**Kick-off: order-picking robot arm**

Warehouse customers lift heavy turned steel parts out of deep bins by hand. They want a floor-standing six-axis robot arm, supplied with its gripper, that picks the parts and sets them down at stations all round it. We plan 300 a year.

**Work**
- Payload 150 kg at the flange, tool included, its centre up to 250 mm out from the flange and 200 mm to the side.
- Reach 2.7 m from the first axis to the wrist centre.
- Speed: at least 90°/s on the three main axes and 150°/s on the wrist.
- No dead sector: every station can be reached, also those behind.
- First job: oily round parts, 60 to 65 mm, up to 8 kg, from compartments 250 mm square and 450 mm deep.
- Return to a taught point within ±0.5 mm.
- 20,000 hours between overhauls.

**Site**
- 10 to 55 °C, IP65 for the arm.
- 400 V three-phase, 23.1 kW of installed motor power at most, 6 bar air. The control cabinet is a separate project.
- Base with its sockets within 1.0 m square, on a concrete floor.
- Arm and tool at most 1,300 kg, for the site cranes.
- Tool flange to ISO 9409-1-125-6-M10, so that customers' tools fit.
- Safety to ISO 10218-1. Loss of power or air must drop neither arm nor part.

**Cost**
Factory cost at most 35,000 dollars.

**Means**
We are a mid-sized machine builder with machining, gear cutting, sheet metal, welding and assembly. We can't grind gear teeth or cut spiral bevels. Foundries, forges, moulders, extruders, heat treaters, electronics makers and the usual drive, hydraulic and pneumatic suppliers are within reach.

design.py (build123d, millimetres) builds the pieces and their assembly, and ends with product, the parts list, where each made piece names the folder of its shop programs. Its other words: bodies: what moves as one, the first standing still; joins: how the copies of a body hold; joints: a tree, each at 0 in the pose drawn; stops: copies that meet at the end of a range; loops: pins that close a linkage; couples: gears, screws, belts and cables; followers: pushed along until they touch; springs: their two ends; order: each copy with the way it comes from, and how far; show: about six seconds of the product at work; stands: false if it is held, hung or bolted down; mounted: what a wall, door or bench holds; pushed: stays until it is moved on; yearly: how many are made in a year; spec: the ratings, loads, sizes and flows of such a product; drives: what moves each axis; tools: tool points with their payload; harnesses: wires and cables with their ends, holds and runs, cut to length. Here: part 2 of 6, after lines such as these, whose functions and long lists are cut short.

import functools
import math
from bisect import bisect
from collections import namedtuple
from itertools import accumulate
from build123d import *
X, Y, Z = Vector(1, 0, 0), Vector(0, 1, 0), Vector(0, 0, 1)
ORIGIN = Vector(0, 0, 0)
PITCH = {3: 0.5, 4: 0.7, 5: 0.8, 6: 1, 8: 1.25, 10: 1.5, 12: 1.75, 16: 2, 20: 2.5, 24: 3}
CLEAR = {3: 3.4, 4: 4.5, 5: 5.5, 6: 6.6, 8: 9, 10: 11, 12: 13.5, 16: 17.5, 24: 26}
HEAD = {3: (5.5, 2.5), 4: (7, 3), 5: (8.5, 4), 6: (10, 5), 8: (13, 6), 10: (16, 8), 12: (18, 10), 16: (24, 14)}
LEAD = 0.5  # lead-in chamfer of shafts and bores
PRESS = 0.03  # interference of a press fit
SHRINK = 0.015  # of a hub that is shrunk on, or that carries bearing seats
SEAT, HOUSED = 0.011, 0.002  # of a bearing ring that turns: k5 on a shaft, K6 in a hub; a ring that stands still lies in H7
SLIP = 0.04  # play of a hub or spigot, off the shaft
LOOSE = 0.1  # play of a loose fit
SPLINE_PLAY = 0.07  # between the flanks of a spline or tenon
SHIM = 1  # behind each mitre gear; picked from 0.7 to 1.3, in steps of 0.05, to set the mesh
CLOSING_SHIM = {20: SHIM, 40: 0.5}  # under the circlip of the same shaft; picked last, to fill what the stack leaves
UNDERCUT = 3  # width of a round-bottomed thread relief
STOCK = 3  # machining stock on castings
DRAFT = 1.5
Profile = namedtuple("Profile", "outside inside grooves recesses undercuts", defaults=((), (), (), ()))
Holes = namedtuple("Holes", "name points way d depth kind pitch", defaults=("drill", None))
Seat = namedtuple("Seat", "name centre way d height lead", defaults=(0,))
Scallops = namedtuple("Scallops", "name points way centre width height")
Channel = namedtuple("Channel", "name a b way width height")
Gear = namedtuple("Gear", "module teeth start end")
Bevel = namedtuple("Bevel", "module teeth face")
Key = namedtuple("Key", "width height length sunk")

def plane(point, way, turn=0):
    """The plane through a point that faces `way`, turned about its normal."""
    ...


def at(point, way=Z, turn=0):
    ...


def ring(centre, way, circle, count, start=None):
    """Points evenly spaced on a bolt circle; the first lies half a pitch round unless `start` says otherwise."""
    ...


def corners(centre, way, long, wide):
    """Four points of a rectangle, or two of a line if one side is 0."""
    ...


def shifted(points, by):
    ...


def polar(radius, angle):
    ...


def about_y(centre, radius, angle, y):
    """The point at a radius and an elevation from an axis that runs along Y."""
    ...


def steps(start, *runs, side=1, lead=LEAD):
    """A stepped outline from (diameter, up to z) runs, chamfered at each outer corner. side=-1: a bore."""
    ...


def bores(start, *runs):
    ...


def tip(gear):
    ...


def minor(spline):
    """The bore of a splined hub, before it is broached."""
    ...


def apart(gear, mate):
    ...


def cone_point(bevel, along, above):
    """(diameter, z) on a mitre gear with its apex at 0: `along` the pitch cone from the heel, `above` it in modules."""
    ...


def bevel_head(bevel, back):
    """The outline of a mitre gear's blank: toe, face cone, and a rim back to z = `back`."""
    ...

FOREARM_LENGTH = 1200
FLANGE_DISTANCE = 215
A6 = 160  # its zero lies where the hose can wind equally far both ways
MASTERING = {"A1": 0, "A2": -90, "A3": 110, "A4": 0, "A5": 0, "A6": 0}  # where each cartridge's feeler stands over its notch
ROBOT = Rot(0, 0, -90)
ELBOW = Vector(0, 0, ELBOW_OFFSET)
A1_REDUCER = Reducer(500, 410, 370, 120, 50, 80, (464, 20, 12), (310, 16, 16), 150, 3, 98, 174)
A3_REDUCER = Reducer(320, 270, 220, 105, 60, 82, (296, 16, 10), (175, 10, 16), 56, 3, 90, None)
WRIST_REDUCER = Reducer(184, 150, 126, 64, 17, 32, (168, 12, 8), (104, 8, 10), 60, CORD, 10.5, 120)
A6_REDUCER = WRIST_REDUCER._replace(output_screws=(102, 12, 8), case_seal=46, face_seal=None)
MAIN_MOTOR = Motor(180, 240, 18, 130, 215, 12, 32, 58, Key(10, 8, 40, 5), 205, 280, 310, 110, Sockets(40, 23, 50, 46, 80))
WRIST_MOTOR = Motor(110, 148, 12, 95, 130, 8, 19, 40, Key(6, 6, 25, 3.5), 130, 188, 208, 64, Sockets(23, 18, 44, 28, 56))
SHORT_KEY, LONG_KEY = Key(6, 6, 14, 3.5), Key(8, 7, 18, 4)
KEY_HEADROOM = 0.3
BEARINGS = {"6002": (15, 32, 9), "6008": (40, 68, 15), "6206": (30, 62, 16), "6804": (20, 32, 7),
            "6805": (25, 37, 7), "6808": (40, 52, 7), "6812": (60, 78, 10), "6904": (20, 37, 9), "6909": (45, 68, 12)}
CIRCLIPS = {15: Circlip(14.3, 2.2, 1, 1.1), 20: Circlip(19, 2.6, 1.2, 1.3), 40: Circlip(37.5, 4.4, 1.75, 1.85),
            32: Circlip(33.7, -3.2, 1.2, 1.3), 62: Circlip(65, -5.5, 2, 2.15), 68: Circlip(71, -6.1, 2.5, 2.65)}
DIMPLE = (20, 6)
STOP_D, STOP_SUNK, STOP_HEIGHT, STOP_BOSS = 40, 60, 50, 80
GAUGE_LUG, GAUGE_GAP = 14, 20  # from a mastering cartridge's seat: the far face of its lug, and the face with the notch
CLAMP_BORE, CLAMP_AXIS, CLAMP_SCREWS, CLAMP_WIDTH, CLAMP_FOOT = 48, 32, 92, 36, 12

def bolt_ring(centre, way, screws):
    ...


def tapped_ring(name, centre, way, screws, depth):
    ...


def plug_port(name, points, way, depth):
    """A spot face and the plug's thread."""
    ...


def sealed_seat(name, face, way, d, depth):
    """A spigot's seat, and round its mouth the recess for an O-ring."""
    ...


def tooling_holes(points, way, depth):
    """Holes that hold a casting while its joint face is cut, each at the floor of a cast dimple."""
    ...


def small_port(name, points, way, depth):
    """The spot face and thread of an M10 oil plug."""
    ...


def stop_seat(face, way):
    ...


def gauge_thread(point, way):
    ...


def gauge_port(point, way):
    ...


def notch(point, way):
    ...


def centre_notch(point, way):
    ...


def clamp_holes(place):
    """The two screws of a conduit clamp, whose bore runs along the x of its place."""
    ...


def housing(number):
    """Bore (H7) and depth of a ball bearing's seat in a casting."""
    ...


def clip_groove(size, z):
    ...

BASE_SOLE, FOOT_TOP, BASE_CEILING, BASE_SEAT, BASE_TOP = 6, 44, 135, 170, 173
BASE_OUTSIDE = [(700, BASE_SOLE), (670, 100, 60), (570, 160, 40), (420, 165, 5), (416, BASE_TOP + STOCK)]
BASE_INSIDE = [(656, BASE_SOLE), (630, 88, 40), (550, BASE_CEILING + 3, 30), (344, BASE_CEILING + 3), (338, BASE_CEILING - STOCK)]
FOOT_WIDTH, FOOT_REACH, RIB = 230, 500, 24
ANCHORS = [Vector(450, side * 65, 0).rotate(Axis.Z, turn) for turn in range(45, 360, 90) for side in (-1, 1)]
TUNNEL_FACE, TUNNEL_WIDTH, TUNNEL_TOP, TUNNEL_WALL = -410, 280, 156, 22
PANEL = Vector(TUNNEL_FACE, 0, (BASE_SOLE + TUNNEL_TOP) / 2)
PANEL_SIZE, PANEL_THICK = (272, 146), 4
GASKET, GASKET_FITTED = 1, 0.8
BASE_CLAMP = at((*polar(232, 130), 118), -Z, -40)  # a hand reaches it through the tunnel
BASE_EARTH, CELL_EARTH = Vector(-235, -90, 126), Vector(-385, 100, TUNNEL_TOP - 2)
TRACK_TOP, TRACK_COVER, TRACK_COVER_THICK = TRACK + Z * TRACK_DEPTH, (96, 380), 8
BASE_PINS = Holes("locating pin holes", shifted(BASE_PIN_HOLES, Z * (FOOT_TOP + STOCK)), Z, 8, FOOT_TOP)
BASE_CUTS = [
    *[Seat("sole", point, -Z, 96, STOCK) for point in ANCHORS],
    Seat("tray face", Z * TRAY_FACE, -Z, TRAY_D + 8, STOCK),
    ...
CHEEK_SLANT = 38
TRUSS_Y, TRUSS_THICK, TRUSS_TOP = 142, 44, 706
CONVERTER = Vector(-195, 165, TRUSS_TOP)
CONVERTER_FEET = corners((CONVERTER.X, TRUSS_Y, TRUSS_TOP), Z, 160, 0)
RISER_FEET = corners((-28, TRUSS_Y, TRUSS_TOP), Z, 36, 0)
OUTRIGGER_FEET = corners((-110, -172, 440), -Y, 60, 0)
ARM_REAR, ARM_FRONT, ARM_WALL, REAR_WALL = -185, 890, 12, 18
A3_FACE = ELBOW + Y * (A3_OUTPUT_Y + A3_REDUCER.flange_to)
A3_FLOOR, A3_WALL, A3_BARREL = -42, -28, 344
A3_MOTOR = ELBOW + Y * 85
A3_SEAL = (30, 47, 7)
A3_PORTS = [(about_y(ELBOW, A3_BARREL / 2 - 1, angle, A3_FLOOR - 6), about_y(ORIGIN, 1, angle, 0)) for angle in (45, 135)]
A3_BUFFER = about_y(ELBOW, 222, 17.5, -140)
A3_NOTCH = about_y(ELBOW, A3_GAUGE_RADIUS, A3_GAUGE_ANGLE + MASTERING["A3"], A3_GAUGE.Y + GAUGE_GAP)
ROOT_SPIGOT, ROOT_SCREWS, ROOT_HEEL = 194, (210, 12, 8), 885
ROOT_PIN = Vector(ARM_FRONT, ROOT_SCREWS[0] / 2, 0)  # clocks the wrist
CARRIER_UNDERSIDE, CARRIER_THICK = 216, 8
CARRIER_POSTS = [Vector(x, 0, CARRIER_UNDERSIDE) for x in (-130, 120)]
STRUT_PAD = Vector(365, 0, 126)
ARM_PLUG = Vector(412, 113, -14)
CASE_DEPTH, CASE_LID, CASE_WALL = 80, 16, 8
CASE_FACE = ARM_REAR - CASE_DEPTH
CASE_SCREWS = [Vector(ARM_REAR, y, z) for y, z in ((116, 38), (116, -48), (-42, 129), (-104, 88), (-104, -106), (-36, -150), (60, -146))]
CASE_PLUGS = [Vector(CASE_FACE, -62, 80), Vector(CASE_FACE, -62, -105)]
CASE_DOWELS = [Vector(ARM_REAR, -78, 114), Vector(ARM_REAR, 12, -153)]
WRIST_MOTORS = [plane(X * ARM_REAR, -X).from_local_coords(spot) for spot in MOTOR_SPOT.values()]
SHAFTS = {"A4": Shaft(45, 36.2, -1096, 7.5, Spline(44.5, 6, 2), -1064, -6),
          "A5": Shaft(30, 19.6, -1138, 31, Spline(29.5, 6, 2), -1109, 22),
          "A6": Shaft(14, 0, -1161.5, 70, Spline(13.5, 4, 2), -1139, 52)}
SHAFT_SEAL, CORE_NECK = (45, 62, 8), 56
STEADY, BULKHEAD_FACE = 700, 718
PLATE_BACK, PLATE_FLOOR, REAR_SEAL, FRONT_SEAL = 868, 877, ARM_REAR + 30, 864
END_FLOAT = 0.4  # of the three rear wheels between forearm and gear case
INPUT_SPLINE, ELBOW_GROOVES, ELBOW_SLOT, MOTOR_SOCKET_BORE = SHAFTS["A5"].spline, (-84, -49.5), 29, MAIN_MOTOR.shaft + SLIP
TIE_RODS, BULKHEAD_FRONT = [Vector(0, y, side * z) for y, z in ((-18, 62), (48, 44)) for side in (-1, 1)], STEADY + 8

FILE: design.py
REAR_TOOLING = tooling_holes(shifted(TIE_RODS, X * ARM_REAR), -X, REAR_WALL + 2)
BULKHEAD_TOOLING = Holes("tooling holes", shifted(TIE_RODS, X * BULKHEAD_FRONT), X, 8.5, ARM_WALL + 2)
FOREARM_CUTS = [
    Seat("elbow face", A3_FACE, -Y, 330, 75),
    Seat("reducer seat", ELBOW + Y * A3_FLOOR, -Y, A3_REDUCER.body, A3_FLOOR - A3_FACE.Y, 1),
    Seat("seal seat", ELBOW + Y * (A3_FLOOR + A3_SEAL[2]), -Y, A3_SEAL[1], A3_SEAL[2], LEAD),
    Seat("shaft hole", ELBOW + Y * (A3_WALL + 2), -Y, 36, 9),
    tapped_ring("reducer screws", A3_FACE, -Y, A3_REDUCER.case_screws, 26),
    Seat("buffer face", A3_BUFFER, -Y, STOP_BOSS + 6, STOCK),
    stop_seat(A3_BUFFER, -Y),
    Seat("motor face", A3_MOTOR, Y, 246, STOCK),
    *sealed_seat("motor seat", A3_MOTOR, Y, MAIN_MOTOR.spigot, 28),
    Holes("motor screws", ring(A3_MOTOR, Y, MAIN_MOTOR.circle, 4), Y, 12, 29, "tap"),
    *plug_port("inspection port", [ARM_PLUG], Y, 16),
    notch(A3_NOTCH, -Y),
    Seat("wrist face", X * ARM_FRONT, X, 240, STOCK),
    *sealed_seat("wrist seat", X * ARM_FRONT, X, ROOT_SPIGOT, ARM_FRONT - PLATE_BACK),
    tapped_ring("wrist screws", X * ARM_FRONT, X, ROOT_SCREWS, 25),
    Holes("wrist pin", [ROOT_PIN], X, 8, 10, "ream"),
    Seat("rear face", Vector(ARM_REAR, 0, -10), -X, 370, STOCK),
    Seat("bearing seat", X * (ARM_REAR + BEARINGS["6812"][2]), -X, *housing("6812"), LEAD),
    Seat("hub room", X * (ARM_REAR + 21), -X, 73, 11),
    Seat("bulkhead face", X * BULKHEAD_FACE, X, 96, STOCK),
    Seat("steady seat", X * STEADY, X, housing("6909")[0], BULKHEAD_FACE - STEADY, LEAD),
    Seat("shaft seal seat", X * REAR_SEAL, -X, SHAFT_SEAL[1], SHAFT_SEAL[2] + 1, LEAD),
    Holes("gear case screws", CASE_SCREWS, -X, 8, 17, "tap"),
    Holes("gear case dowels", CASE_DOWELS, -X, 8, 10, "ream"),
    *[Seat("carrier post", point, Z, 76, STOCK) for point in (*CARRIER_POSTS, STRUT_PAD)],
    *[Holes("carrier screws", corners(post, Z, 30, 0), Z, 8, 18, "tap") for post in (*CARRIER_POSTS, STRUT_PAD)],
]
TAPER_PORT_HOLES = [*[Holes("oil port", [point], way, 10, 40, "tap", 1) for point, way in A3_PORTS],
                    Holes("tooling hole plugs", REAR_TOOLING.points, -X, 10, REAR_WALL + 3, "tap", 1)]
# The gear case closes on the forearm metal to metal, on flange sealant
GEAR_CASE_CUTS = [
    Seat("joint face", Vector(ARM_REAR, 0, -10), X, 370, STOCK),
    Seat("bearing face", X * (CASE_FACE + CASE_LID), X, 58, STOCK),
    Seat("bearing seat", X * (CASE_FACE + CASE_LID - 7 - END_FLOAT), X, housing("6805")[0], 7 + END_FLOAT, LEAD),
    Seat("bearing relief", X * (CASE_FACE + CASE_LID - 9), X, 33, 2),
    Holes("dowels", CASE_DOWELS, X, 8, 11, "ream"),
    Holes("screws", CASE_SCREWS, X, CLEAR[8], 48),
    Seat("motor face", Vector(CASE_FACE, 0, -10), -X, 370, STOCK),
    *[seat for point in WRIST_MOTORS for seat in sealed_seat("motor seat", point, -X, WRIST_MOTOR.spigot, CASE_LID + 1)],
    Holes("motor screws", [p for point in WRIST_MOTORS for p in ring(point, -X, WRIST_MOTOR.circle, 4)], -X, 8, 15, "tap"),
    Holes("oil ports", CASE_PLUGS, -X, 10, 18, "tap", 1),
    Holes("screw seats", shifted(CASE_SCREWS, X * -CASE_DEPTH), -X, 14, 35, "flat"),
]

# ---------------------------------------------------------------- wrist

A4_OUTPUT = 945  # along the forearm
ROOT_SEAT, ROOT_WASHER, ROOT_D = 910, (8.4, 16, 1.6), 228
A4_PORTS = [(way * (ROOT_D / 2) + Z * 901, way) for way in (Y, -Y)]  # to fill and to drain
A4_GAUGE = Vector(-88, 0, 950.5)  # in the wrist root's frame, z along the forearm
WRIST_ROOT = Profile(
    [(ROOT_SPIGOT - 2, ROOT_HEEL), (ROOT_SPIGOT - LOOSE, ROOT_HEEL + 1), (ROOT_SPIGOT - LOOSE, ARM_FRONT), (ROOT_D - 4, ARM_FRONT), (ROOT_D, 893),
     (ROOT_D, 908), (206, 940), (190, 950), (166, 953), (164, 958)],
    [(188, ROOT_HEEL), (186, ROOT_HEEL + 1), (186, A4_OUTPUT - WRIST_REDUCER.flange_from),
     *bores(A4_OUTPUT - WRIST_REDUCER.flange_from, (WRIST_REDUCER.body, 943), (140, 958))])
WRIST_ROOT_CUTS = [
    tapped_ring("reducer screws", Z * (A4_OUTPUT - WRIST_REDUCER.flange_from), -Z, WRIST_REDUCER.case_screws, 17),
    Holes("screws", bolt_ring(Z * ARM_FRONT, -Z, ROOT_SCREWS), -Z, CLEAR[8], 23),
    Scallops("screw seats", bolt_ring(Z * ROOT_SEAT, Z, ROOT_SCREWS), Z, Z * ROOT_SEAT, ROOT_WASHER[1] + 1, 42),
    Holes("pin hole", [Vector(ROOT_PIN.Y, 0, ARM_FRONT)], -Z, 8, 11, "ream"),
    *gauge_port(A4_GAUGE, -X),
]
A4_PORT_HOLES = [Holes("oil port", [point], way, 10, 24, "tap", 1) for point, way in A4_PORTS]

# The mitre pairs run at 8, 7 and 4.5 m/s at most. Their teeth are case hardened and then smoothed by vibratory finishing;
# spiral bevels and ground flanks need machines that the shop lacks
OUTER_BEVEL, INNER_BEVEL, PITCH_BEVEL = Bevel(2.5, 24, 10), Bevel(2.5, 15, 8), Bevel(2.5, 20, 10)
BACKLASH = 0.16
CHEEK_LEVEL = {"A5": 109, "A6": 127}
GEAR_FACE = 12
# The cheek gears' fits alone hold the brakes' torque; the keys time them and back the fits up. The A5 pinion slides on at 120 C.
# An A6 gear is drawn on cold, with 6.5 kN, by a screw in its own shaft's end, so that no tooth or bearing takes the force.
CHEEK_BORE = {"A5": 40 + SEAT - SHRINK, "A6": 19.98}
CHEEK_KEY = {"A5": LONG_KEY, "A6": SHORT_KEY}
CHEEK_PINION_TEETH = {axis: Gear(2, 32, y, y + GEAR_FACE) for axis, y in CHEEK_LEVEL.items()}
CHEEK_WHEEL_TEETH = {axis: Gear(2, 64, y, y + GEAR_FACE) for axis, y in CHEEK_LEVEL.items()}
IDLER_TEETH = Gear(2, 41, 0, GEAR_FACE)
IDLER_AXIS = X * -apart(CHEEK_WHEEL_TEETH["A5"], IDLER_TEETH)
APEX = IDLER_AXIS - X * apart(IDLER_TEETH, CHEEK_PINION_TEETH["A5"])
NECK_FACE = A4_OUTPUT - FOREARM_LENGTH
CHEEK_RADIUS, NOSE_RADIUS, CHEEK_INNER, CHEEK_FACE = 116, 54, 46, 104
COVER_FACE = CHEEK_FACE + GASKET_FITTED
COVER_TOP, COVER_CEILING, COVER_RIM, COVER_SEAT = 153, 146, 16, 120
COVER_CROWN = [(184, COVER_TOP - 1), (168, COVER_TOP + 3, 20), (100, COVER_TOP + 3)]
A5_OUTPUT = Y * 42
SMALL_BEARING_Z, BIG_BEARING_Z, UPPER_BEARING_Z, TOP_BEARING_Z = 26, 38, 83, 118.5  # from a bevel pair's apex
SLEEVE_END = TOP_BEARING_Z + BEARINGS["6804"][2]
INPUT_CLIP_Z, CROSS_CLIP_Z = BIG_BEARING_Z + 2 * BEARINGS["6008"][2], UPPER_BEARING_Z + BEARINGS["6008"][2]
SLEEVE_KEY_Z, SHAFT_KEY_Z, HUB_END, SHAFT_END = 107.5, 133, 140, 144
DRAW_THREAD = Holes("draw thread", [Z * SHAFT_END], Z, 6, 12, "tap")
WHEEL_GROOVES, OUTPUT_GROOVES = (70, 86), (130, 165)
SLEEVE_TOE = cone_point(OUTER_BEVEL, -OUTER_BEVEL.face, 1)[1]
A6_OUTPUT = 195
A6_INPUT = A6_OUTPUT - WRIST_REDUCER.length
PITCH_BEARING_Z, OUTPUT_BEARING_Z = 30, 56
# Three lip seals part the wrist's oil rooms: that of the A4 reducer, that of the cheek with the A5 reducer, and the swing housing.
SLEEVE_SEAL, BEVEL_SEAL, PITCH_SEAL = (40, 68, 6), (20, 30, 7), (20, 28, 4)
BEVEL_SEAL_Z = 65.5
# The input bevel overhangs two bearings that a spacer holds apart: the larger lies in the sleeve's head and takes the thrust, the other floats.
# The floating one's seat is ground wider by as much as the sleeve's own bearings close it.
HEAD_BEARING_Z, TAIL_BEARING_Z, TAIL_FLOAT, SLEEVE_CLOSURE = 25, 50, 0.5, 0.005
HEAD_SEAT, TAIL_SEAT = housing("6904")[0] - HOUSED, housing("6804")[0] - HOUSED + SLEEVE_CLOSURE
HEAD_SHOULDER, TAIL_SHOULDER = HEAD_BEARING_Z + BEARINGS["6904"][2], TAIL_BEARING_Z + BEARINGS["6804"][2] + TAIL_FLOAT


def bevel_outline(bevel, back, collar, shoulder, *runs):
    """A mitre gear's head, the collar behind it, and the runs of its shaft."""
    return [*bevel_head(bevel, back), (collar, back), *steps(back, (collar, shoulder), *runs)[2:]]


def cheek_shaft(bevel, back, bearing_z):
    """A mitre gear on the shaft of an A6 cheek gear, relieved between its two bearings."""
    runs = (20 + SEAT, bearing_z + 13), (19.8, TOP_BEARING_Z - 1), (20, SHAFT_END)
    return Profile(bevel_outline(bevel, back, 24, bearing_z - SHIM, *runs), grooves=[clip_groove(20, HUB_END + CLOSING_SHIM[20])])


INPUT_SLEEVE = Profile(bevel_outline(OUTER_BEVEL, 36, 47, BIG_BEARING_Z - SHIM, (40 + SEAT, 78), (39, 96)),
                       bores(SLEEVE_TOE, (44, HEAD_BEARING_Z), (HEAD_SEAT, HEAD_SHOULDER), (TAIL_SEAT, TAIL_SHOULDER), (BEVEL_SEAL[1], BEVEL_SEAL_Z),
                             (minor(SHAFTS["A5"].spline), 96)),
                       [clip_groove(40, INPUT_CLIP_Z + CLOSING_SHIM[40])])
BEVEL_SOCKET, BEVEL_SPLINE, BEVEL_TAIL, BEVEL_BORE = 42, 44.5, 66, minor(SHAFTS["A6"].spline)
INPUT_BEVEL = Profile(bevel_outline(INNER_BEVEL, 23, 24, HEAD_BEARING_Z - SHIM, (20 + SEAT, 63), (19, BEVEL_TAIL)),
                      [(0, BEVEL_SOCKET), (BEVEL_BORE, BEVEL_SOCKET), *bores(BEVEL_SOCKET, (BEVEL_BORE, BEVEL_TAIL))[2:]])
BEVEL_SPACER = Profile(steps(HEAD_SHOULDER, (24, TAIL_BEARING_Z)), bores(HEAD_SHOULDER, (20.2, TAIL_BEARING_Z)))
CROSS_SLEEVE = Profile(bevel_outline(OUTER_BEVEL, 36, 47, BIG_BEARING_Z - SHIM, (40 + SEAT, 58), (39.8, 78), (40 + SEAT, SLEEVE_END)),
                       bores(SLEEVE_TOE, (44, SMALL_BEARING_Z), (32 - HOUSED, 33), (29, 60), (24, TOP_BEARING_Z - 1), (29, TOP_BEARING_Z),
                             (32 - HOUSED, SLEEVE_END)),
                       [clip_groove(40, CHEEK_PINION_TEETH["A5"].end + CLOSING_SHIM[40])])
CROSS_SHAFT, PITCH_SHAFT = cheek_shaft(INNER_BEVEL, 23, SMALL_BEARING_Z), cheek_shaft(PITCH_BEVEL, 28, PITCH_BEARING_Z)
OUTPUT_BEVEL = Profile(bevel_outline(PITCH_BEVEL, 28, 36, OUTPUT_BEARING_Z - SHIM, (30 + SEAT, 73), (INPUT_SPLINE.d, OUTPUT_GROOVES[1])))
BEARING_SPACER = Profile(steps(BIG_BEARING_Z + BEARINGS["6008"][2], (47, UPPER_BEARING_Z)), bores(BIG_BEARING_Z + BEARINGS["6008"][2], (40.3, UPPER_BEARING_Z)))


def a6_cheek_gear(teeth):
    return Profile(steps(SLEEVE_END, (23, teeth.start), (tip(teeth), teeth.end), (34, HUB_END)), bores(SLEEVE_END, (CHEEK_BORE["A6"], HUB_END)))


CHEEK_PINION = {"A5": Profile(steps(CROSS_CLIP_Z, (54, 109), (tip(CHEEK_PINION_TEETH["A5"]), 121)), bores(CROSS_CLIP_Z, (CHEEK_BORE["A5"], 121))),
                "A6": a6_cheek_gear(CHEEK_PINION_TEETH["A6"])}
# The A5 wheel covers the carrier's screws, so it goes in when the swing housing shuts the input's back: its pilot is a sliding fit.
# The spline drives it
WHEEL_SPLINE, WHEEL_PILOT = SHAFTS["A4"].spline, 45
CHEEK_WHEEL = {"A5": Profile(steps(WHEEL_GROOVES[0], (WHEEL_SPLINE.d, 90), (WHEEL_PILOT - SLIP, 106), (54, 109),
                                   (tip(CHEEK_WHEEL_TEETH["A5"]), 121), (44, SLEEVE_END)),
                             bores(WHEEL_GROOVES[0], (29, TOP_BEARING_Z), (32 - HOUSED, SLEEVE_END))),
               "A6": a6_cheek_gear(CHEEK_WHEEL_TEETH["A6"])}
IDLER = Profile(steps(-3.5, (42, 0), (tip(IDLER_TEETH), GEAR_FACE)), bores(-3.5, (32 - HOUSED, 9), (28, GEAR_FACE)),
                recesses=[clip_groove(32, -CIRCLIPS[32].slot)])
IDLER_CLIP_Z = CHEEK_LEVEL["A6"] + BEARINGS["6002"][2]
IDLER_PIN = Profile(steps(80, (15 + PRESS, CHEEK_FACE), (19.5, CHEEK_LEVEL["A5"]), (15, 140)), grooves=[clip_groove(15, IDLER_CLIP_Z)])
IDLER_SPACER = Profile(steps(118, (19.5, CHEEK_LEVEL["A6"])), bores(118, (15.2, CHEEK_LEVEL["A6"])))

WRIST_COVER_SCREWS = [*[about_y(ORIGIN, CHEEK_RADIUS - 8.5, angle, CHEEK_FACE) for angle in (-100, -35, 35, 100)],
                      *[about_y(APEX, NOSE_RADIUS - 8.5, angle, CHEEK_FACE) for angle in (-115, 115)]]
WRIST_PLUGS = [Vector(-68, COVER_TOP + 1, 0), Vector(0, COVER_TOP + 1, -74)]
NOSE_PLUG = APEX - Y * 50
A5_BUFFERS, A5_PAD = [(X * -160 + way * 45, way) for way in (Z, -Z)], (30, 8)  # the swing housing's shoulder comes down on them
A5_NOTCH, A5_GAUGE_WAY = Vector(-112, -45, 0), Vector(*polar(1, 215))
A5_GAUGE = A5_NOTCH + A5_GAUGE_WAY * GAUGE_GAP
WRIST_BODY_CUTS = [
    Seat("cover face", Vector(-60, CHEEK_FACE, 0), Y, 360, STOCK),
    Seat("reducer pocket", A5_OUTPUT + Y * WRIST_REDUCER.flange_from, Y, 186, CHEEK_FACE - A5_OUTPUT.Y - WRIST_REDUCER.flange_from),
    Seat("reducer seat", Y * (CHEEK_INNER - 2), Y, WRIST_REDUCER.body, A5_OUTPUT.Y + WRIST_REDUCER.flange_from - CHEEK_INNER + 2, 1),
    tapped_ring("reducer screws", A5_OUTPUT + Y * WRIST_REDUCER.flange_from, Y, WRIST_REDUCER.case_screws, 17),
    Seat("cross bearing seat", APEX + Y * BIG_BEARING_Z, Y, housing("6008")[0], CHEEK_FACE - BIG_BEARING_Z, LEAD),
    Seat("cross gear room", APEX, Y, 64.5, BIG_BEARING_Z),
    Holes("idler pin hole", [IDLER_AXIS + Y * CHEEK_FACE], Y, 15, 25, "ream"),
    Holes("cover screws", WRIST_COVER_SCREWS, Y, 5, 11, "tap"),
    Seat("neck face", X * (NECK_FACE - 3), -X, 146, STOCK),
    Seat("carrier seat", X * NECK_FACE, -X, WRIST_REDUCER.carrier, 3, LEAD),
    Seat("input bearing seat", APEX - X * BIG_BEARING_Z, -X, housing("6008")[0], APEX.X - BIG_BEARING_Z - NECK_FACE, LEAD),
    Seat("input gear room", APEX - X * 8, -X, 65, BIG_BEARING_Z - 8),
    tapped_ring("carrier screws", X * NECK_FACE, -X, WRIST_REDUCER.output_screws, 18),
    *[Seat("buffer seat", point, way, A5_PAD[0] + 10, 8) for point, way in A5_BUFFERS],
    *[Holes("buffer thread", [point], way, 6, 10, "tap") for point, way in A5_BUFFERS],
    Holes("oil drain", [NOSE_PLUG], -Y, 10, 24, "tap", 1),
    notch(Vector(A4_GAUGE.Z - FOREARM_LENGTH, A4_GAUGE.X + GAUGE_GAP, 0), -Y),
    gauge_thread(A5_GAUGE, A5_GAUGE_WAY),
]
WRIST_BODY_GROOVES = [Seat("cross circlip groove", APEX + Y * CROSS_CLIP_Z, Y, CIRCLIPS[68].groove, CIRCLIPS[68].slot),
                      Seat("input circlip groove", APEX - X * INPUT_CLIP_Z, -X, CIRCLIPS[68].groove, CIRCLIPS[68].slot)]
WRIST_COVER_CUTS = [
    Seat("joint face", Vector(-60, COVER_FACE, 0), -Y, 360, STOCK),
    Holes("screws", WRIST_COVER_SCREWS, -Y, CLEAR[5], COVER_SEAT - CHEEK_FACE + 1),
    *[Scallops("screw seats", shifted(points, Y * (COVER_SEAT - CHEEK_FACE)), Y, centre + Y * COVER_SEAT, 11, COVER_TOP - COVER_SEAT)
      for points, centre in ((WRIST_COVER_SCREWS[:4], ORIGIN), (WRIST_COVER_SCREWS[4:], APEX))],
    *small_port("oil ports", WRIST_PLUGS, Y, 11),
]

SWING_FACE, SWING_FRONT, SWING_BACK, SWING_WALL = 44, 206, -92, 13
# x, half width, far side
SWING_SECTIONS = [(-114, 112, -90), (12, 111, -90), (60, 99, -90), (102, 88, -90), (150, 94, -94)]
SWING_BARREL = [(80, 113), (148, 116, 8), (204, 142, 20), (204, 183), (201, 185), (204, 187), (204, SWING_FRONT + STOCK)]
A6_FLANGE_SEAT = X * (A6_OUTPUT - WRIST_REDUCER.flange_to)
END_CAP = (72, 9)
SWING_PLUGS, A6_GAUGE = corners((78, -85, 0), Y, 0, 56), Vector(199.5, -100, 0)
OUTPUT_GROOVE = Seat("output circlip groove", X * (OUTPUT_BEARING_Z + BEARINGS["6206"][2]), X, CIRCLIPS[62].groove, CIRCLIPS[62].slot)
SWING_CUTS = [
    Seat("pitch face", Y * SWING_FACE, Y, 216, STOCK),
    Seat("carrier seat", A5_OUTPUT, Y, WRIST_REDUCER.carrier, SWING_FACE - A5_OUTPUT.Y, LEAD),
    Seat("seal seat", A5_OUTPUT - Y * 6, Y, PITCH_SEAL[1], 6, LEAD),
    tapped_ring("carrier screws", A5_OUTPUT, Y, WRIST_REDUCER.output_screws, 18),
    Seat("cap face", Y * SWING_BACK, -Y, 104, STOCK),
    Seat("cap seat", Y * (SWING_BACK + END_CAP[1]), -Y, *END_CAP, LEAD),
    Seat("cap hole", Y * (SWING_BACK + 24), -Y, 68, 24 - END_CAP[1]),
    Seat("gear room", Y * PITCH_BEARING_Z, -Y, 56, STOCK),
    Seat("pitch bearing seat", Y * (PITCH_BEARING_Z + BEARINGS["6804"][2]), -Y, *housing("6804"), LEAD),
    *small_port("oil ports", SWING_PLUGS, -Y, 15),
    *gauge_port(A6_GAUGE, -Y),
    Seat("front face", X * SWING_FRONT, X, 214, STOCK),
    Seat("reducer pocket", A6_FLANGE_SEAT, X, 186, SWING_FRONT - A6_FLANGE_SEAT.X),
    Seat("reducer seat", X * (A6_INPUT - 2), X, WRIST_REDUCER.body, A6_FLANGE_SEAT.X - A6_INPUT + 2, 1),
    tapped_ring("reducer screws", A6_FLANGE_SEAT, X, WRIST_REDUCER.case_screws, 17),
    Seat("output bearing seat", X * OUTPUT_BEARING_Z, X, housing("6206")[0], A6_INPUT - 2 - OUTPUT_BEARING_Z, LEAD),
    Seat("gear passage", X * 18, X, 55, OUTPUT_BEARING_Z - 18),
]

# Tool flange to ISO 9409-1-125-6-M10; z runs out of its face.
FLANGE_BACK = A6_OUTPUT - FLANGE_DISTANCE
ISO_CIRCLE, ISO_PILOT, ISO_PIN = 125, 80, 10
ISO_SCREWS = ring(ORIGIN, Z, ISO_CIRCLE, 6)
ISO_DOWEL = X * (ISO_CIRCLE / 2)
TOOL_FLANGE = Profile(steps(FLANGE_BACK - 3, (160, 0)), bores(FLANGE_BACK - 3, (WRIST_REDUCER.carrier, FLANGE_BACK), (ISO_PILOT, 0)))
TOOL_FLANGE_CUTS = [
    Holes("screw seats", bolt_ring(ORIGIN, Z, A6_REDUCER.output_screws), Z, 14, 9, "flat"),
    Holes("screws", bolt_ring(ORIGIN, Z, A6_REDUCER.output_screws), Z, CLEAR[8], 21),
    Holes("tool threads", ISO_SCREWS, Z, 10, 26, "tap"),
    Holes("pin hole", [ISO_DOWEL], Z, ISO_PIN, 10, "ream"),
]
A6_NOTCH_WAY = -Y.rotate(Axis.Z, A6 - MASTERING["A6"])
A6_NOTCH = centre_notch(A6_NOTCH_WAY * (-A6_GAUGE.Y - GAUGE_GAP) + Z * (A6_GAUGE.X - FLANGE_DISTANCE), A6_NOTCH_WAY)

# ---------------------------------------------------------------- connector panel and converter box

# The panel's own frame: z outward from the gasket, y down.
PANEL_PLACE = ROBOT * at(PANEL - X * GASKET_FITTED, -X)
MOTOR_SOCKET, MOTOR_SOCKET_CUTOUT, MOTOR_SOCKET_SCREWS = Vector(0, 0, PANEL_THICK), (112, 36), (130, 32)
BULKHEADS = DATA_SOCKET, PANEL_VENT, SIGNAL_SOCKET, AIR_INLET = corners(MOTOR_SOCKET, Z, 172, 40)
BULKHEAD_D, BULKHEAD_INSIDE = 16, 16
BOX = ROBOT * Pos(CONVERTER)
BOX_SIZE, BOX_HEIGHT, BOX_WALL, BOX_FLOOR, BOX_CORNER = (250, 150), 56, 6, 8, 12
LID_THICK, LID_BOSS = 4, 13
SIDE_SCREWS = corners(ORIGIN, Z, 81, 132) + corners(ORIGIN, Z, 232, 0)
LID_SCREWS = corners(ORIGIN, Z, 232, 132) + SIDE_SCREWS
BOARD_SIZE, BOARD_SCREWS, BOARD_CENTRE, BOARD_THICK = (204, 64), (196, 56), Vector(0, 22, 18), 1.6
BOARD_POINTS = corners(BOARD_CENTRE, Z, *BOARD_SCREWS) + corners(BOARD_CENTRE + X * 11, Z, 0, BOARD_SCREWS[1])
GLAND_PITCH, GLAND_THREAD, GLAND_BORE = 27, 12, 6
GLANDS = [Vector(GLAND_PITCH * k, 1 - BOX_SIZE[1] / 2, 25) for k in range(-3, 4)]
BOARD_SOCKETS = ("A6", "A5", "A4", "data", "A3", "A1", "A2")  # from the rear forward
DATA_CORES = ("+24V", "GND", "RS485_A", "RS485_B")
BOX_FEET = shifted(CONVERTER_FEET, Z * BOX_FLOOR - CONVERTER)
BOX_CUTS = [
    Seat("sole", ORIGIN, -Z, 300, STOCK),
    Seat("rim", Z * BOX_HEIGHT, Z, 300, STOCK),
    Holes("board seats", shifted(BOARD_POINTS, Z * STOCK), Z, 14, STOCK, "flat"),
    Holes("board screws", BOARD_POINTS, Z, 3, 8, "tap"),
    Holes("lid screws", shifted(LID_SCREWS, Z * BOX_HEIGHT), Z, 5, 14, "tap"),
    Holes("foot seats", shifted(BOX_FEET, Z * 2), Z, 13, 2, "flat"),
    Holes("foot screws", BOX_FEET, Z, CLEAR[6], BOX_FLOOR + 1),
    Holes("gland seats", shifted(GLANDS, -Y * 2), -Y, 20, 2, "flat"),
    Holes("gland threads", GLANDS, -Y, GLAND_THREAD, 10, "tap", 1.5),
]


def resolver_cores(axis):
    return "EXC_P", "EXC_N", f"SIN_{axis}", "VMID", f"COS_{axis}", "VMID", f"TEMP_{axis}", "GND"


# ---------------------------------------------------------------- brackets and hose carrier

# A bent strip: the corners (x, z) of its middle plane, and holes (x, y, z, diameter).
Strip = namedtuple("Strip", "path thick width holes")
RISER_CLAMP = Plane((0, CLAMP_AXIS, 752), Z, -Y).location
RISER = Strip([(168, TRUSS_TOP + 3), (CLAMP_AXIS + 3, TRUSS_TOP + 3), (CLAMP_AXIS + 3, 772)], 6, 124,
              [*[(p.Y, -p.X, p.Z, CLEAR[8]) for p in RISER_FEET + clamp_holes(RISER_CLAMP)]])
SHOULDER_CLAMP = at((-110, -386, 404))
OUTRIGGER_PLACE = ROBOT * at(X * SHOULDER_CLAMP.position.X, Z, 90)
OUTRIGGER = Strip([(-175, 458), (-175, 401), (-448, 401)], 6, 90,
                  [(p.Y, SHOULDER_CLAMP.position.X - p.X, p.Z, CLEAR[8]) for p in OUTRIGGER_FEET + clamp_holes(SHOULDER_CLAMP)])
CARRIER_TOP = CARRIER_UNDERSIDE + CARRIER_THICK
CARRIER = [(-350, -130), (305, -130), (305, -225), (425, -225), (425, -42), (790, -82), (800, 38), (280, 95), (225, 124), (-350, 124)]
STRUT_HEAD = corners((650, 0, CARRIER_UNDERSIDE), Z, 30, 0)
STRUT_FOOT = corners(STRUT_PAD, Z, 30, 0)
CARRIER_STRUT = Strip([(335, STRUT_PAD.Z + 3), (408, STRUT_PAD.Z + 3), (608, CARRIER_UNDERSIDE - 3), (680, CARRIER_UNDERSIDE - 3)], 6, 44,
                      [(*p, CLEAR[8]) for p in STRUT_FOOT + STRUT_HEAD])
CARRIER_SCREWS = [p + Z * CARRIER_THICK for post in CARRIER_POSTS for p in corners(post, Z, 30, 0)]
ELBOW_CLAMP = at((365, -200, CARRIER_UNDERSIDE), -Z, 90)
FOREARM_CLAMPS = [at((x, 64, CARRIER_UNDERSIDE), -Z) for x in (200, -190)]
# The tool hose runs back from its clamp, turns under the junction hood and slides out through the guide as the wrist winds it up.
# A spring round it, between the guide and a split collar that is screwed shut on the hose's ribs, draws it in again with 35 to 125 N.
# The collar runs on the guide's two rods.
DRESS_CLAMP, HOSE_GUIDE = at((170, -70, CARRIER_TOP)), at((770, -20, CARRIER_TOP), Z, -6.5)
GUIDE_BORE, GUIDE_AXIS, HOSE_RESERVE = 58, 33.5, 650
GUIDE_FORK = 90  # the hose comes in askew as its loop shortens
SPRING_D, SPRING_WIRE, SPRING_TURNS, SPRING_FREE, SPRING_FITTED = 61, 3, 26, 1000, 740
COLLAR_LENGTH, COLLAR_EAR, GUIDE_ROD = 24, 8, 8
COLLAR = X * -(CLAMP_WIDTH / 2 + SPRING_FITTED + COLLAR_LENGTH / 2)
COLLAR_SCREWS, GUIDE_RODS = corners(COLLAR + Z * GUIDE_AXIS, Z, 0, 61), corners(Z * 8, Z, 0, 58)
GUIDE_FOOT = COLLAR + Vector(-COLLAR_LENGTH, -GUIDE_FORK / 2 - 20)
HOOD_CEILING, HOOD_THICK = CARRIER_TOP + 2 * GUIDE_AXIS, 2
HOOD_SPACER = Profile(steps(0, (12, HOOD_CEILING - CARRIER_TOP)), [(CLEAR[6], 0), (CLEAR[6], HOOD_CEILING - CARRIER_TOP)])
JUNCTION_HOOD_PLACE, GUIDE_HOOD_PLACE = at(X * -110, Z, 90), HOSE_GUIDE * at((-320, 0, -CARRIER_TOP), Z, 90)

def hood(length, half, skirt, posts, open_side=False):
    top = HOOD_CEILING + HOOD_THICK / 2
    return Strip([*([] if open_side else [(-half, CARRIER_TOP + 1)]), (-half, top), (half, top), (half, skirt)], HOOD_THICK, length,
                 [(x, y, top, CLEAR[6]) for x, y in posts])


JUNCTION_HOOD = hood(495, 128, 192, [(116, 225), (116, -225), (-116, -225), (-50, -50)], open_side=True)  # the last post stands inside the hose's loop
GUIDE_HOOD = hood(420, 55, CARRIER_TOP + 1, [(p.X, p.Y) for p in corners(ORIGIN, Z, 86, 300)])
HOOD_POSTS = [(place * Pos(x, y, CARRIER_TOP)).position
              for place, strip in ((JUNCTION_HOOD_PLACE, JUNCTION_HOOD), (GUIDE_HOOD_PLACE, GUIDE_HOOD)) for x, y, _, _ in strip.holes]
JUNCTION = Vector(365, -100, CARRIER_TOP)
JUNCTION_SIZE, JUNCTION_FEET = (50, 60, 44), corners(JUNCTION, Z, 0, 76)

# ---------------------------------------------------------------- tool: z down from the flange

ADAPTER_D, PLATE, PLATE_CORNER = 200, 16, 6
HEAD_PLATE, HEAD_POSTS = (250, 190), (216, 156)
LOWER_PLATE_Z, LANCE_PLATE_Z, LANCE_END = 182, 300, 636
LANCE_SIDE, LANCE_BORE, LANCE_PORTS = 75, 52, (54, 54)
ADAPTER = Profile(steps(-6, (ISO_PILOT - SLIP, 0), (ADAPTER_D - 2, PLATE), (40 - SLIP, PLATE + 6)))
ADAPTER_CUTS = [Holes("screws", shifted(ISO_SCREWS, Z * PLATE), Z, CLEAR[10], PLATE + 1),
                Holes("pin hole", [ISO_DOWEL + Z * PLATE], Z, ISO_PIN, PLATE + 1, "ream")]
POST_LENGTH = LOWER_PLATE_Z - 2 * PLATE
HEAD_POST = Profile(steps(0, (22, POST_LENGTH)))
HEAD_POST_CUTS = [Holes("upper thread", [ORIGIN], -Z, 8, 20, "tap"), Holes("lower thread", [Z * POST_LENGTH], Z, 8, 20, "tap")]
OVERLOAD_D, OVERLOAD_CIRCLE = 108, 92
TAB_THICK = 6
TOOL_CLAMP = Plane((HEAD_PLATE[0] / 2 + TAB_THICK, 100, 58), Z, X).location
# The hose tab's outline and its feet on the upper plate, seen from the clamp.
HOSE_TAB = [(18, 58, 6), (-44, 84, 6), (-44, 26, 6), (-18, -20, 12), (-18, -58, 6), (18, -58, 6)]
TAB_FEET = corners((HEAD_PLATE[0] / 2, 46, 1.5 * PLATE), X, 32, 0)
READER, READER_SIZE = Vector(-92, HEAD_PLATE[1] / 2, 1.5 * PLATE), (52, 28, 72)
VALVES, VALVES_SIZE = Vector(-5, 0, LOWER_PLATE_Z), (70, 76, 92)
VALVE_FEET = corners(VALVES, Z, 0, 92)
PRESSURE_BLOCK, PRESSURE_BLOCK_SIZE = Vector(-64, -48, LOWER_PLATE_Z), (48, 44, 48)
PRESSURE_BLOCK_SCREWS = 34
SENSOR, SENSOR_SIZE = Vector(-LANCE_SIDE / 2, 8, 505), (18, 28, 80)
HOSE_CLIPS = [Vector(8, LANCE_SIDE / 2, z) for z in (385, 570)]
CLIP_BORE, CLIP_SCREW = 12, -16
GRIPPER_Z, GRIPPER_SIZE, GRIPPER_SCREWS = LANCE_END + PLATE, (82, 64, 76), (26, 48)
JAW_FACE, JAW_STROKE, JAW_END, JAW_SLIDE = 36, 12, 762, 60
# The tips press with 420 N. Round parts of 56 to 70 mm and up to 10 kg lie across them in a padded vee, whose shape alone holds 300 N;
# with oily pads it holds 750 N
FINGER_SIZE, TOOL_LENGTH, FINGER_TOP, GRIPPER_GRIP = (12, 30), 850, 731, 15
VEE_ROOT, VEE_SLOPE, VEE_RADIUS = Vector(JAW_FACE + 7.5, 0, TOOL_LENGTH - 24), 20, 12
FINGER_PAD, PAD_MIDDLE = (12, 28, 2), 11
FINGER_PADS = [Pos(VEE_ROOT) * Rot(0, -90 - side * VEE_SLOPE, 0) * Pos(side * PAD_MIDDLE, 0, 0) for side in (-1, 1)]
TENON_Z, TENON = 746, (6, 2)
FINGER_SCREWS = corners((JAW_FACE + FINGER_SIZE[0], 0, TENON_Z), X, 17, 18)
FINGER_CUTS = [Holes("screws", shifted(FINGER_SCREWS, -X * FINGER_SIZE[0]), -X, CLEAR[6], FINGER_SIZE[0] + 1)]


def counterbored(name, points, way, thread, through):
    return [Holes(f"{name} seats", points, way, HEAD[thread][0] + 1, thread + 1, "flat"), Holes(name, points, way, CLEAR[thread], through + 1)]


UPPER_PLATE_CUTS = [
    Seat("pilot", Z * (2 * PLATE + 1), -Z, 40, PLATE + 1, LEAD),
    Holes("flange screws", shifted(ISO_SCREWS, Z * PLATE), -Z, CLEAR[10], PLATE + 1),
    Holes("pin hole", [ISO_DOWEL + Z * PLATE], -Z, ISO_PIN, 10, "ream"),
    *counterbored("post screws", corners(Z * PLATE, Z, *HEAD_POSTS), -Z, 8, PLATE),
    Holes("tab screws", TAB_FEET, X, 8, 16, "tap"),
    Holes("reader screws", corners(READER, Y, 16, 0), Y, 4, 9, "tap"),
]
LOWER_PLATE_CUTS = [
    Holes("post screws", corners(Z * LOWER_PLATE_Z, Z, *HEAD_POSTS), -Z, CLEAR[8], PLATE + 1),
    *counterbored("overload unit screws", ring(Z * LOWER_PLATE_Z, Z, OVERLOAD_CIRCLE, 4), -Z, 8, PLATE),
    Holes("valve screws", VALVE_FEET, -Z, 5, 11, "tap"),
    Holes("inlet block screws", corners(PRESSURE_BLOCK, Z, PRESSURE_BLOCK_SCREWS, 0), -Z, 4, 9, "tap"),
]
LANCE_PLATE = (200, 140)
LANCE_PLATE_CUTS = [
    Holes("overload unit screws", ring(Z * LANCE_PLATE_Z, Z, OVERLOAD_CIRCLE, 4, 0), -Z, CLEAR[8], PLATE + 1),
    *counterbored("lance screws", corners(Z * LANCE_PLATE_Z, Z, *LANCE_PORTS), -Z, 8, PLATE),
]
LANCE_CUTS = [
    Holes("upper threads", corners(Z * (LANCE_PLATE_Z + PLATE), Z, *LANCE_PORTS), -Z, 8, 20, "tap"),
    Holes("lower threads", corners(Z * LANCE_END, Z, *LANCE_PORTS), Z, 8, 20, "tap"),
    Holes("sensor screws", corners(SENSOR, -X, 0, 50), -X, 4, 8, "tap"),
    Holes("clip screws", shifted(HOSE_CLIPS, X * CLIP_SCREW), Y, 4, 8, "tap"),
]
GRIPPER_PLATE = (GRIPPER_SIZE[0], LANCE_SIDE)
GRIPPER_PLATE_CUTS = [*counterbored("lance screws", corners(Z * GRIPPER_Z, Z, *LANCE_PORTS), Z, 8, PLATE),
                      Holes("gripper screws", corners(Z * GRIPPER_Z, Z, *GRIPPER_SCREWS), Z, 5, 11, "tap")]


# ---------------------------------------------------------------- modelling helpers


def outline(points):
    """A face through points (x, y), or (x, y, radius) where the corner is rounded."""
    with BuildSketch() as sketch:
        with BuildLine():
            Polyline(*[point[:2] for point in points], close=True)
        make_face()
        for x, y, radius in (point for point in points if len(point) == 3):
            fillet(sketch.vertices().sort_by_distance((x, y, 0))[0], radius)
    face = sketch.sketch.face()
    return face if face.normal_at().Z > 0 else -face


def spun(outside, inside=(), place=Location()):
    """The solid of revolution between two (diameter, z) outlines."""
    inside = list(inside) or [(0, outside[-1][1])]
    if inside[0][0] == 0:
        inside = [(0, outside[0][1]), *inside]
    section = outline([(point[0] / 2, *point[1:]) for point in (*outside, *inside[::-1])])
    return Solid.revolve(Plane.XZ * section, 360, Axis.Z).moved(place)


def drum(d, start, way, length, draft=0):
    """A cylinder from a point; with draft it narrows along its way."""
    if not draft:
        return Solid.make_cylinder(d / 2, length, plane(start, way, 17))
    return Solid.make_cone(d / 2, d / 2 - length * math.tan(math.radians(draft)), length, plane(start, way, 17))


def pad(long, wide, radius, place, depth, draft=DRAFT):
    """A boss with round corners whose face lies at `place`; it widens over `depth` below that face."""
    grow = depth * math.tan(math.radians(draft))
    with BuildPart() as boss:
        with BuildSketch():
            RectangleRounded(long, wide, radius)
        with BuildSketch(Plane.XY.offset(-depth)):
            RectangleRounded(long + 2 * grow, wide + 2 * grow, radius + grow)
        loft(ruled=True)
    return boss.part.solid().moved(place)


def turn(profile):
    """Adds a turned body with its grooves to the open part."""
    add(spun(profile.outside, profile.inside))
    for d, start, end in profile.grooves:
        add(spun([(d + 12, start), (d + 12, end)], [(d, start), (d, end)]), mode=Mode.SUBTRACT)
    for d, start, end in profile.recesses:
        add(spun([(d, start), (d, end)]), mode=Mode.SUBTRACT)
    for d, z in profile.undercuts:
        with BuildSketch(Plane.XZ) as relief:
            with Locations((d / 2 + UNDERCUT, z)):
                SlotOverall(2 * UNDERCUT, UNDERCUT)
        add(Solid.revolve(relief.sketch.face(), 360, Axis.Z), mode=Mode.SUBTRACT)


def pilot(holes):
    """Diameter and full depth of the drill that goes before a tap or reamer."""
    if holes.kind == "tap":
        pitch = holes.pitch or PITCH[holes.d]
        return round(holes.d - pitch + 0.001, 1), holes.depth + 2 * pitch
    return (holes.d - (0.2 if holes.d <= 13 else 0.5), holes.depth + 1) if holes.kind == "ream" else (holes.d, holes.depth)


def cutters(cut):
    """The solids that a machined feature takes away."""
    if isinstance(cut, Seat):
        mouth = [(cut.d, cut.height - cut.lead), (cut.d + 2 * cut.lead + 1, cut.height + 0.5)] if cut.lead else [(cut.d, cut.height + 0.5)]
        return [spun([(cut.d, 0), *mouth], place=at(cut.centre, cut.way, 11))]
    if isinstance(cut, Channel):
        with BuildPart() as channel:
            with BuildSketch(Plane((cut.a + cut.b) / 2, cut.b - cut.a, cut.way)):
                SlotCenterToCenter((cut.b - cut.a).length, cut.width)
            extrude(amount=cut.height + 0.5)
        return [channel.part.solid()]
    if isinstance(cut, Scallops):
        with BuildPart() as scallop:
            with BuildSketch():
                with Locations((cut.width, 0)):
                    SlotCenterToCenter(2 * cut.width, cut.width)
            extrude(amount=cut.height)
        return [scallop.part.solid().moved(Plane(point, point - cut.centre, cut.way).location) for point in cut.points]
    d, depth = pilot(cut)
    point_depth = 0 if cut.kind == "flat" or d > 25 else d / 2 * math.tan(math.radians(31 if cut.kind == "sink" else 20))
    shank = [(d, -cut.depth), (cut.d, -cut.depth)] if d != cut.d else []
    mouth = [(d / 2, -d / 2), (d + 0.5, 0.5)] if cut.kind == "sink" else [(cut.d / 2, 0.5)]
    section = outline([(0, -depth - point_depth), (d / 2, -depth), *[(a / 2, z) for a, z in shank], *mouth, (0, 0.5)])
    hole = Solid.revolve(Plane.XZ * section, 360, Axis.Z)
    return [hole.moved(at(point, cut.way)) for point in cut.points]


def machine(cuts):
    """Cuts seats, faces and holes in the open part."""
    add([solid for cut in cuts for solid in cutters(cut)], mode=Mode.SUBTRACT, clean=False)


def cut_groove(groove):
    """Cuts a groove in a bore of the open part."""
    add(drum(groove.d, groove.centre, groove.way, groove.height), mode=Mode.SUBTRACT, clean=False)


def section(x, y0, y1, z0, z1, n, mid, slope):
    """The outline across X at x: y0 to y1 wide at height mid, z0 to z1 high; n is its fullness above and below."""
    y, half, edges = (y0 + y1) / 2, (y1 - y0) / 2, []
    for high, power in zip((z1 - mid, z0 - mid), n):
        lean = min(slope * abs(high), 0.6 * half)
        turns = [k * math.pi / 400 for k in range(401)]
        rise = [abs(math.sin(t)) ** (2 / power) if 0 < k < 400 else 0 for k, t in enumerate(turns)]
        fine = [Vector(x, y + (half - lean * r) * math.copysign(abs(math.cos(t)) ** (2 / power), math.cos(t)), mid + high * r)
                for t, r in zip(turns, rise)]
        run = [0, *accumulate((b - a).length for a, b in zip(fine, fine[1:]))]
        spots = [(bisect(run, s := run[-1] * k / 18) - 1, s) for k in range(1, 18)]
        points = [fine[0], *(fine[i] + (fine[i + 1] - fine[i]) * ((s - run[i]) / (run[i + 1] - run[i])) for i, s in spots), fine[-1]]
        ways = [Vector(0, -lean, way * high).normalized() * (run[-1] / 18) for way in (1, -1)]
        edges.append(Edge.make_spline(points, ways, parameters=list(range(19)), scale=False))
    return Wire(edges)


def rounded(row, depth, how):
    """Rows that close an end over `depth`, as a "dome" or as a barrel about "z"."""
    x, y0, y1, z0, z1, n, mid = row
    y, out = (y0 + y1) / 2, []
    for f in (0.12, 0.2, 0.3, 0.4, 0.5, 0.6, 0.7, 0.8, 0.87, 0.93, 0.97, 0.99, 1):
        high = f if how == "dome" else 1 - (1 - f) ** 4 * 1.3
        out.append((x + depth * (1 - math.sqrt(1 - f * f)), y + (y0 - y) * f, y + (y1 - y) * f,
                    mid + (z0 - mid) * high, mid + (z1 - mid) * high, n, mid))
    return out


def even(rows):
    """Rows at even steps, on curves that pass through the given ones and never overshoot them."""
    flat = [(*r[:5], *r[5], r[6]) for r in rows]
    gaps = [math.hypot(b[0] - a[0], max(abs(v - u) for u, v in zip(a[1:5], b[1:5]))) for a, b in zip(flat, flat[1:])]
    rates = [[(v - u) / h for u, v in zip(a, b)] for a, b, h in zip(flat, flat[1:], gaps)]
    slopes = [rates[0], *([2 * p * q / (p + q) if p * q > 0 else 0 for p, q in zip(a, b)] for a, b in zip(rates, rates[1:])), rates[-1]]
    out, count = [], min(max(round(sum(gaps) / 30), 20), 40)
    for i in range(count):
        s, k = i * sum(gaps) / (count - 1), 0
        while k < len(gaps) - 1 and s > gaps[k]:
            s, k = s - gaps[k], k + 1
        t, h = s / gaps[k], gaps[k]
        r = [(1 + 2 * t) * (1 - t) ** 2 * a + t * (1 - t) ** 2 * h * p + t * t * (3 - 2 * t) * b + t * t * (t - 1) * h * q
             for a, b, p, q in zip(flat[k], flat[k + 1], slopes[k], slopes[k + 1])]
        out.append((*r[:5], (r[5], r[6]), r[7]))
    return out


def lofted(rows, wall=0, start=None, end=None):
    """A smooth solid along X through rows (x, -top, -bottom, far side, near side, fullness, parting).
    start, end: (depth, "dome" or "z") closes that end. With a wall: the room inside."""
    rows = [(r[0], r[1] + wall, r[2] - wall, r[3] + wall, r[4] - wall, *r[5:]) for r in rows]
    if start:
        rows = rounded((rows[0][0] + wall, *rows[0][1:]), start[0] - wall, start[1]) + rows[1:]
    if end:
        rows = rows[:-1] + rounded((rows[-1][0] - wall, *rows[-1][1:]), wall - end[0], end[1])[::-1]
    rows = even(rows)
    near = [(rows[max(k - 1, 0)], rows[min(k + 1, len(rows) - 1)]) for k in range(len(rows))]
    steep = [min(math.hypot(1, max(abs(b[1] - a[1]), abs(b[2] - a[2])) / (b[0] - a[0])), 4) for a, b in near]
    return Solid.make_loft([plane(ORIGIN, Y) * section(*r, math.tan(math.radians(DRAFT)) * s) for r, s in zip(rows, steep)])


def flank(module, teeth, above):
    """Half the angle of a tooth, in radians, at `above` modules over its pitch circle."""
    pitch = module * teeth / 2
    base = pitch * math.cos(math.radians(20))
    roll = math.acos(min(base / (pitch + above * module), 1))
    return (math.pi * module - BACKLASH) / (4 * pitch) + math.tan(math.radians(20)) - math.radians(20) - math.tan(roll) + roll


def cut_teeth(gear):
    """Cuts involute teeth in the open part; one tooth points along +x."""
    def spot(above, side):
        angle = math.pi / gear.teeth - flank(gear.module, gear.teeth, above)
        return polar(gear.module * (gear.teeth / 2 + above), side * math.degrees(angle))

    with BuildSketch(Plane.XY.offset(gear.start)) as gap:
        with BuildLine():
            for side in (-1, 1):
                ThreePointArc(spot(-1.25, side), spot(0, side), spot(1.05, side))
            Line(spot(-1.25, -1), spot(-1.25, 1))
            Polyline(spot(1.05, -1), spot(2, 0), spot(1.05, 1))
        make_face()
    one = Solid.extrude(gap.sketch.face(), Z * (gear.end - gear.start))
    add([one.rotate(Axis.Z, 360 * (k + 0.5) / gear.teeth) for k in range(gear.teeth)], mode=Mode.SUBTRACT, clean=False)


def bevel_flank(bevel, above, side=1):
    """A point at the heel of the flank of a mitre gear's gap, which is centred on +x."""
    virtual = bevel.teeth * math.sqrt(2)
    angle = math.pi / virtual - flank(bevel.module, virtual, above)
    radius = bevel.module * (virtual / 2 + above)
    rise, pitch = radius * math.cos(angle) - bevel.module * virtual / 2, bevel.module * bevel.teeth / 2
    return Vector(pitch + rise / math.sqrt(2), side * radius * math.sin(angle), pitch - rise / math.sqrt(2))


BEVEL_FLANK = (-1.25, -0.55, 0.3, 1.15)  # root, start of the involute, its middle, and past the tip


def cut_bevel_teeth(bevel):
    """Cuts straight bevel teeth, which run to the apex at the origin; one tooth points along +x."""
    def gap(size):
        left, right = ([bevel_flank(bevel, above, side) * size for above in BEVEL_FLANK] for side in (1, -1))
        return Wire([Edge.make_line(right[0], left[0]), Edge.make_line(*left[:2]), Edge.make_three_point_arc(*left[1:]),
                     Edge.make_line(left[3], right[3]), Edge.make_three_point_arc(*right[:0:-1]), Edge.make_line(right[1], right[0])])

    one = Solid.make_loft([gap(0.5), gap(1.3)], ruled=True)
    add([one.rotate(Axis.Z, 360 * (k + 0.5) / bevel.teeth) for k in range(bevel.teeth)], mode=Mode.SUBTRACT, clean=False)


def keyway_top(bore, key):
    return bore / 2 - key.sunk + key.height + KEY_HEADROOM


def cut_keyway(bore, key, start, end):
    """A hub's keyway, on +x."""
    add(Solid.make_box(keyway_top(bore, key), key.width, end - start, Plane((0, -key.width / 2, start))), mode=Mode.SUBTRACT)


def key_body(key, d, z):
    """A key with round ends as it lies on +x of a shaft along z."""
    with BuildPart() as body:
        with BuildSketch(Plane((d / 2 - key.sunk, 0, z), Z, X)):
            SlotOverall(key.length, key.width)
        extrude(amount=key.height)
    return body.part.solid()


def cut_grooves(spline, start, end):
    """A shaft's spline: the grooves have their full width from start to end, and round ends beyond."""
    groove = key_body(Key(spline.width, 2 * spline.depth, end - start + spline.width, spline.depth), spline.d, (start + end) / 2)
    add([groove.rotate(Axis.Z, angle) for angle in range(0, 360, 90)], mode=Mode.SUBTRACT)


def cut_splined_bore(spline, start, end):
    with BuildSketch(Plane.XY.offset(start)) as broach:
        Circle(spline.d / 2 + LOOSE)
        with PolarLocations(spline.d / 2, 4):
            Rectangle(2 * spline.depth, spline.width - SPLINE_PLAY, mode=Mode.SUBTRACT)
    add(Solid.extrude(broach.sketch.face(), Z * (end - start)), mode=Mode.SUBTRACT)


def cut_open_slot(width, d, start):
    """A key slot through the wall of a socket, on +x, open toward +z."""
    add(key_body(Key(width, d / 2, 200, d / 2 - 1), d, start + 100), mode=Mode.SUBTRACT)


# ---------------------------------------------------------------- castings: each as its outer body, its room, and machined


def dimples(holes):
    return [drum(DIMPLE[0], point, holes.way, DIMPLE[1] + 3 * STOCK) for point in holes.points]


@functools.cache
def base_body():
    with BuildPart() as body:
        add(spun(BASE_OUTSIDE))
        for angle in (45, 135):
            add(pad(2 * FOOT_REACH, FOOT_WIDTH, 50, at(Z * (FOOT_TOP + STOCK), Z, angle), FOOT_TOP + STOCK - BASE_SOLE, 3))
            with BuildSketch(plane(Z * FOOT_TOP, Z, angle)):
                SlotOverall(2 * FOOT_REACH - 30, RIB + 6)
            with BuildSketch(plane(Z * 135, Z, angle)):
                SlotOverall(590, RIB)
            loft(ruled=True)
        add([drum(84, point + Z * BASE_SOLE, -Z, BASE_SOLE + STOCK, 5) for point in ANCHORS])
        add(pad(180, TUNNEL_WIDTH, 8, at((TUNNEL_FACE - STOCK + 90, 0, TUNNEL_TOP)), TUNNEL_TOP - BASE_SOLE))
        add(pad(*TRACK_COVER, 40, at(TRACK_TOP + Z * STOCK), TRACK_TOP.Z + STOCK - BASE_SOLE))
        add(drum(A1_REDUCER.carrier - 2 * STOCK, Z * (BASE_TOP + STOCK), -Z, BASE_TOP - BASE_SEAT, 5), mode=Mode.SUBTRACT)
    return body.part


@functools.cache
def base_room():
    with BuildPart() as room:
        add(spun([(BASE_INSIDE[0][0] - 3, -40), *BASE_INSIDE]))
        add(pad(TUNNEL_WIDTH - 2 * TUNNEL_WALL, TUNNEL_TOP - BASE_SOLE - 2 * TUNNEL_WALL, 16, at(PANEL - X * 50, -X), 210, 0))
        add(pad(CLAMP_WIDTH, 116, 10, BASE_CLAMP * Pos(0, 0, STOCK), 30), mode=Mode.SUBTRACT)
        add(drum(24, BASE_EARTH - Z * STOCK, Z, 20, -5), mode=Mode.SUBTRACT)
    return room.part


def make_base():
    with BuildPart() as base:
        add(base_body())
        add(base_room(), mode=Mode.SUBTRACT)
        machine([BASE_PINS, *BASE_CUTS])
    return base.part


def cheek_plane(y, x, z, lean):
    along, (keep, tilt) = Vector(*polar(1, CHEEK_SLANT)).rotate(Axis.X, 90), polar(1, lean)
    return Plane((x, y, z), Y * tilt - along * keep, Y * keep + along * tilt)
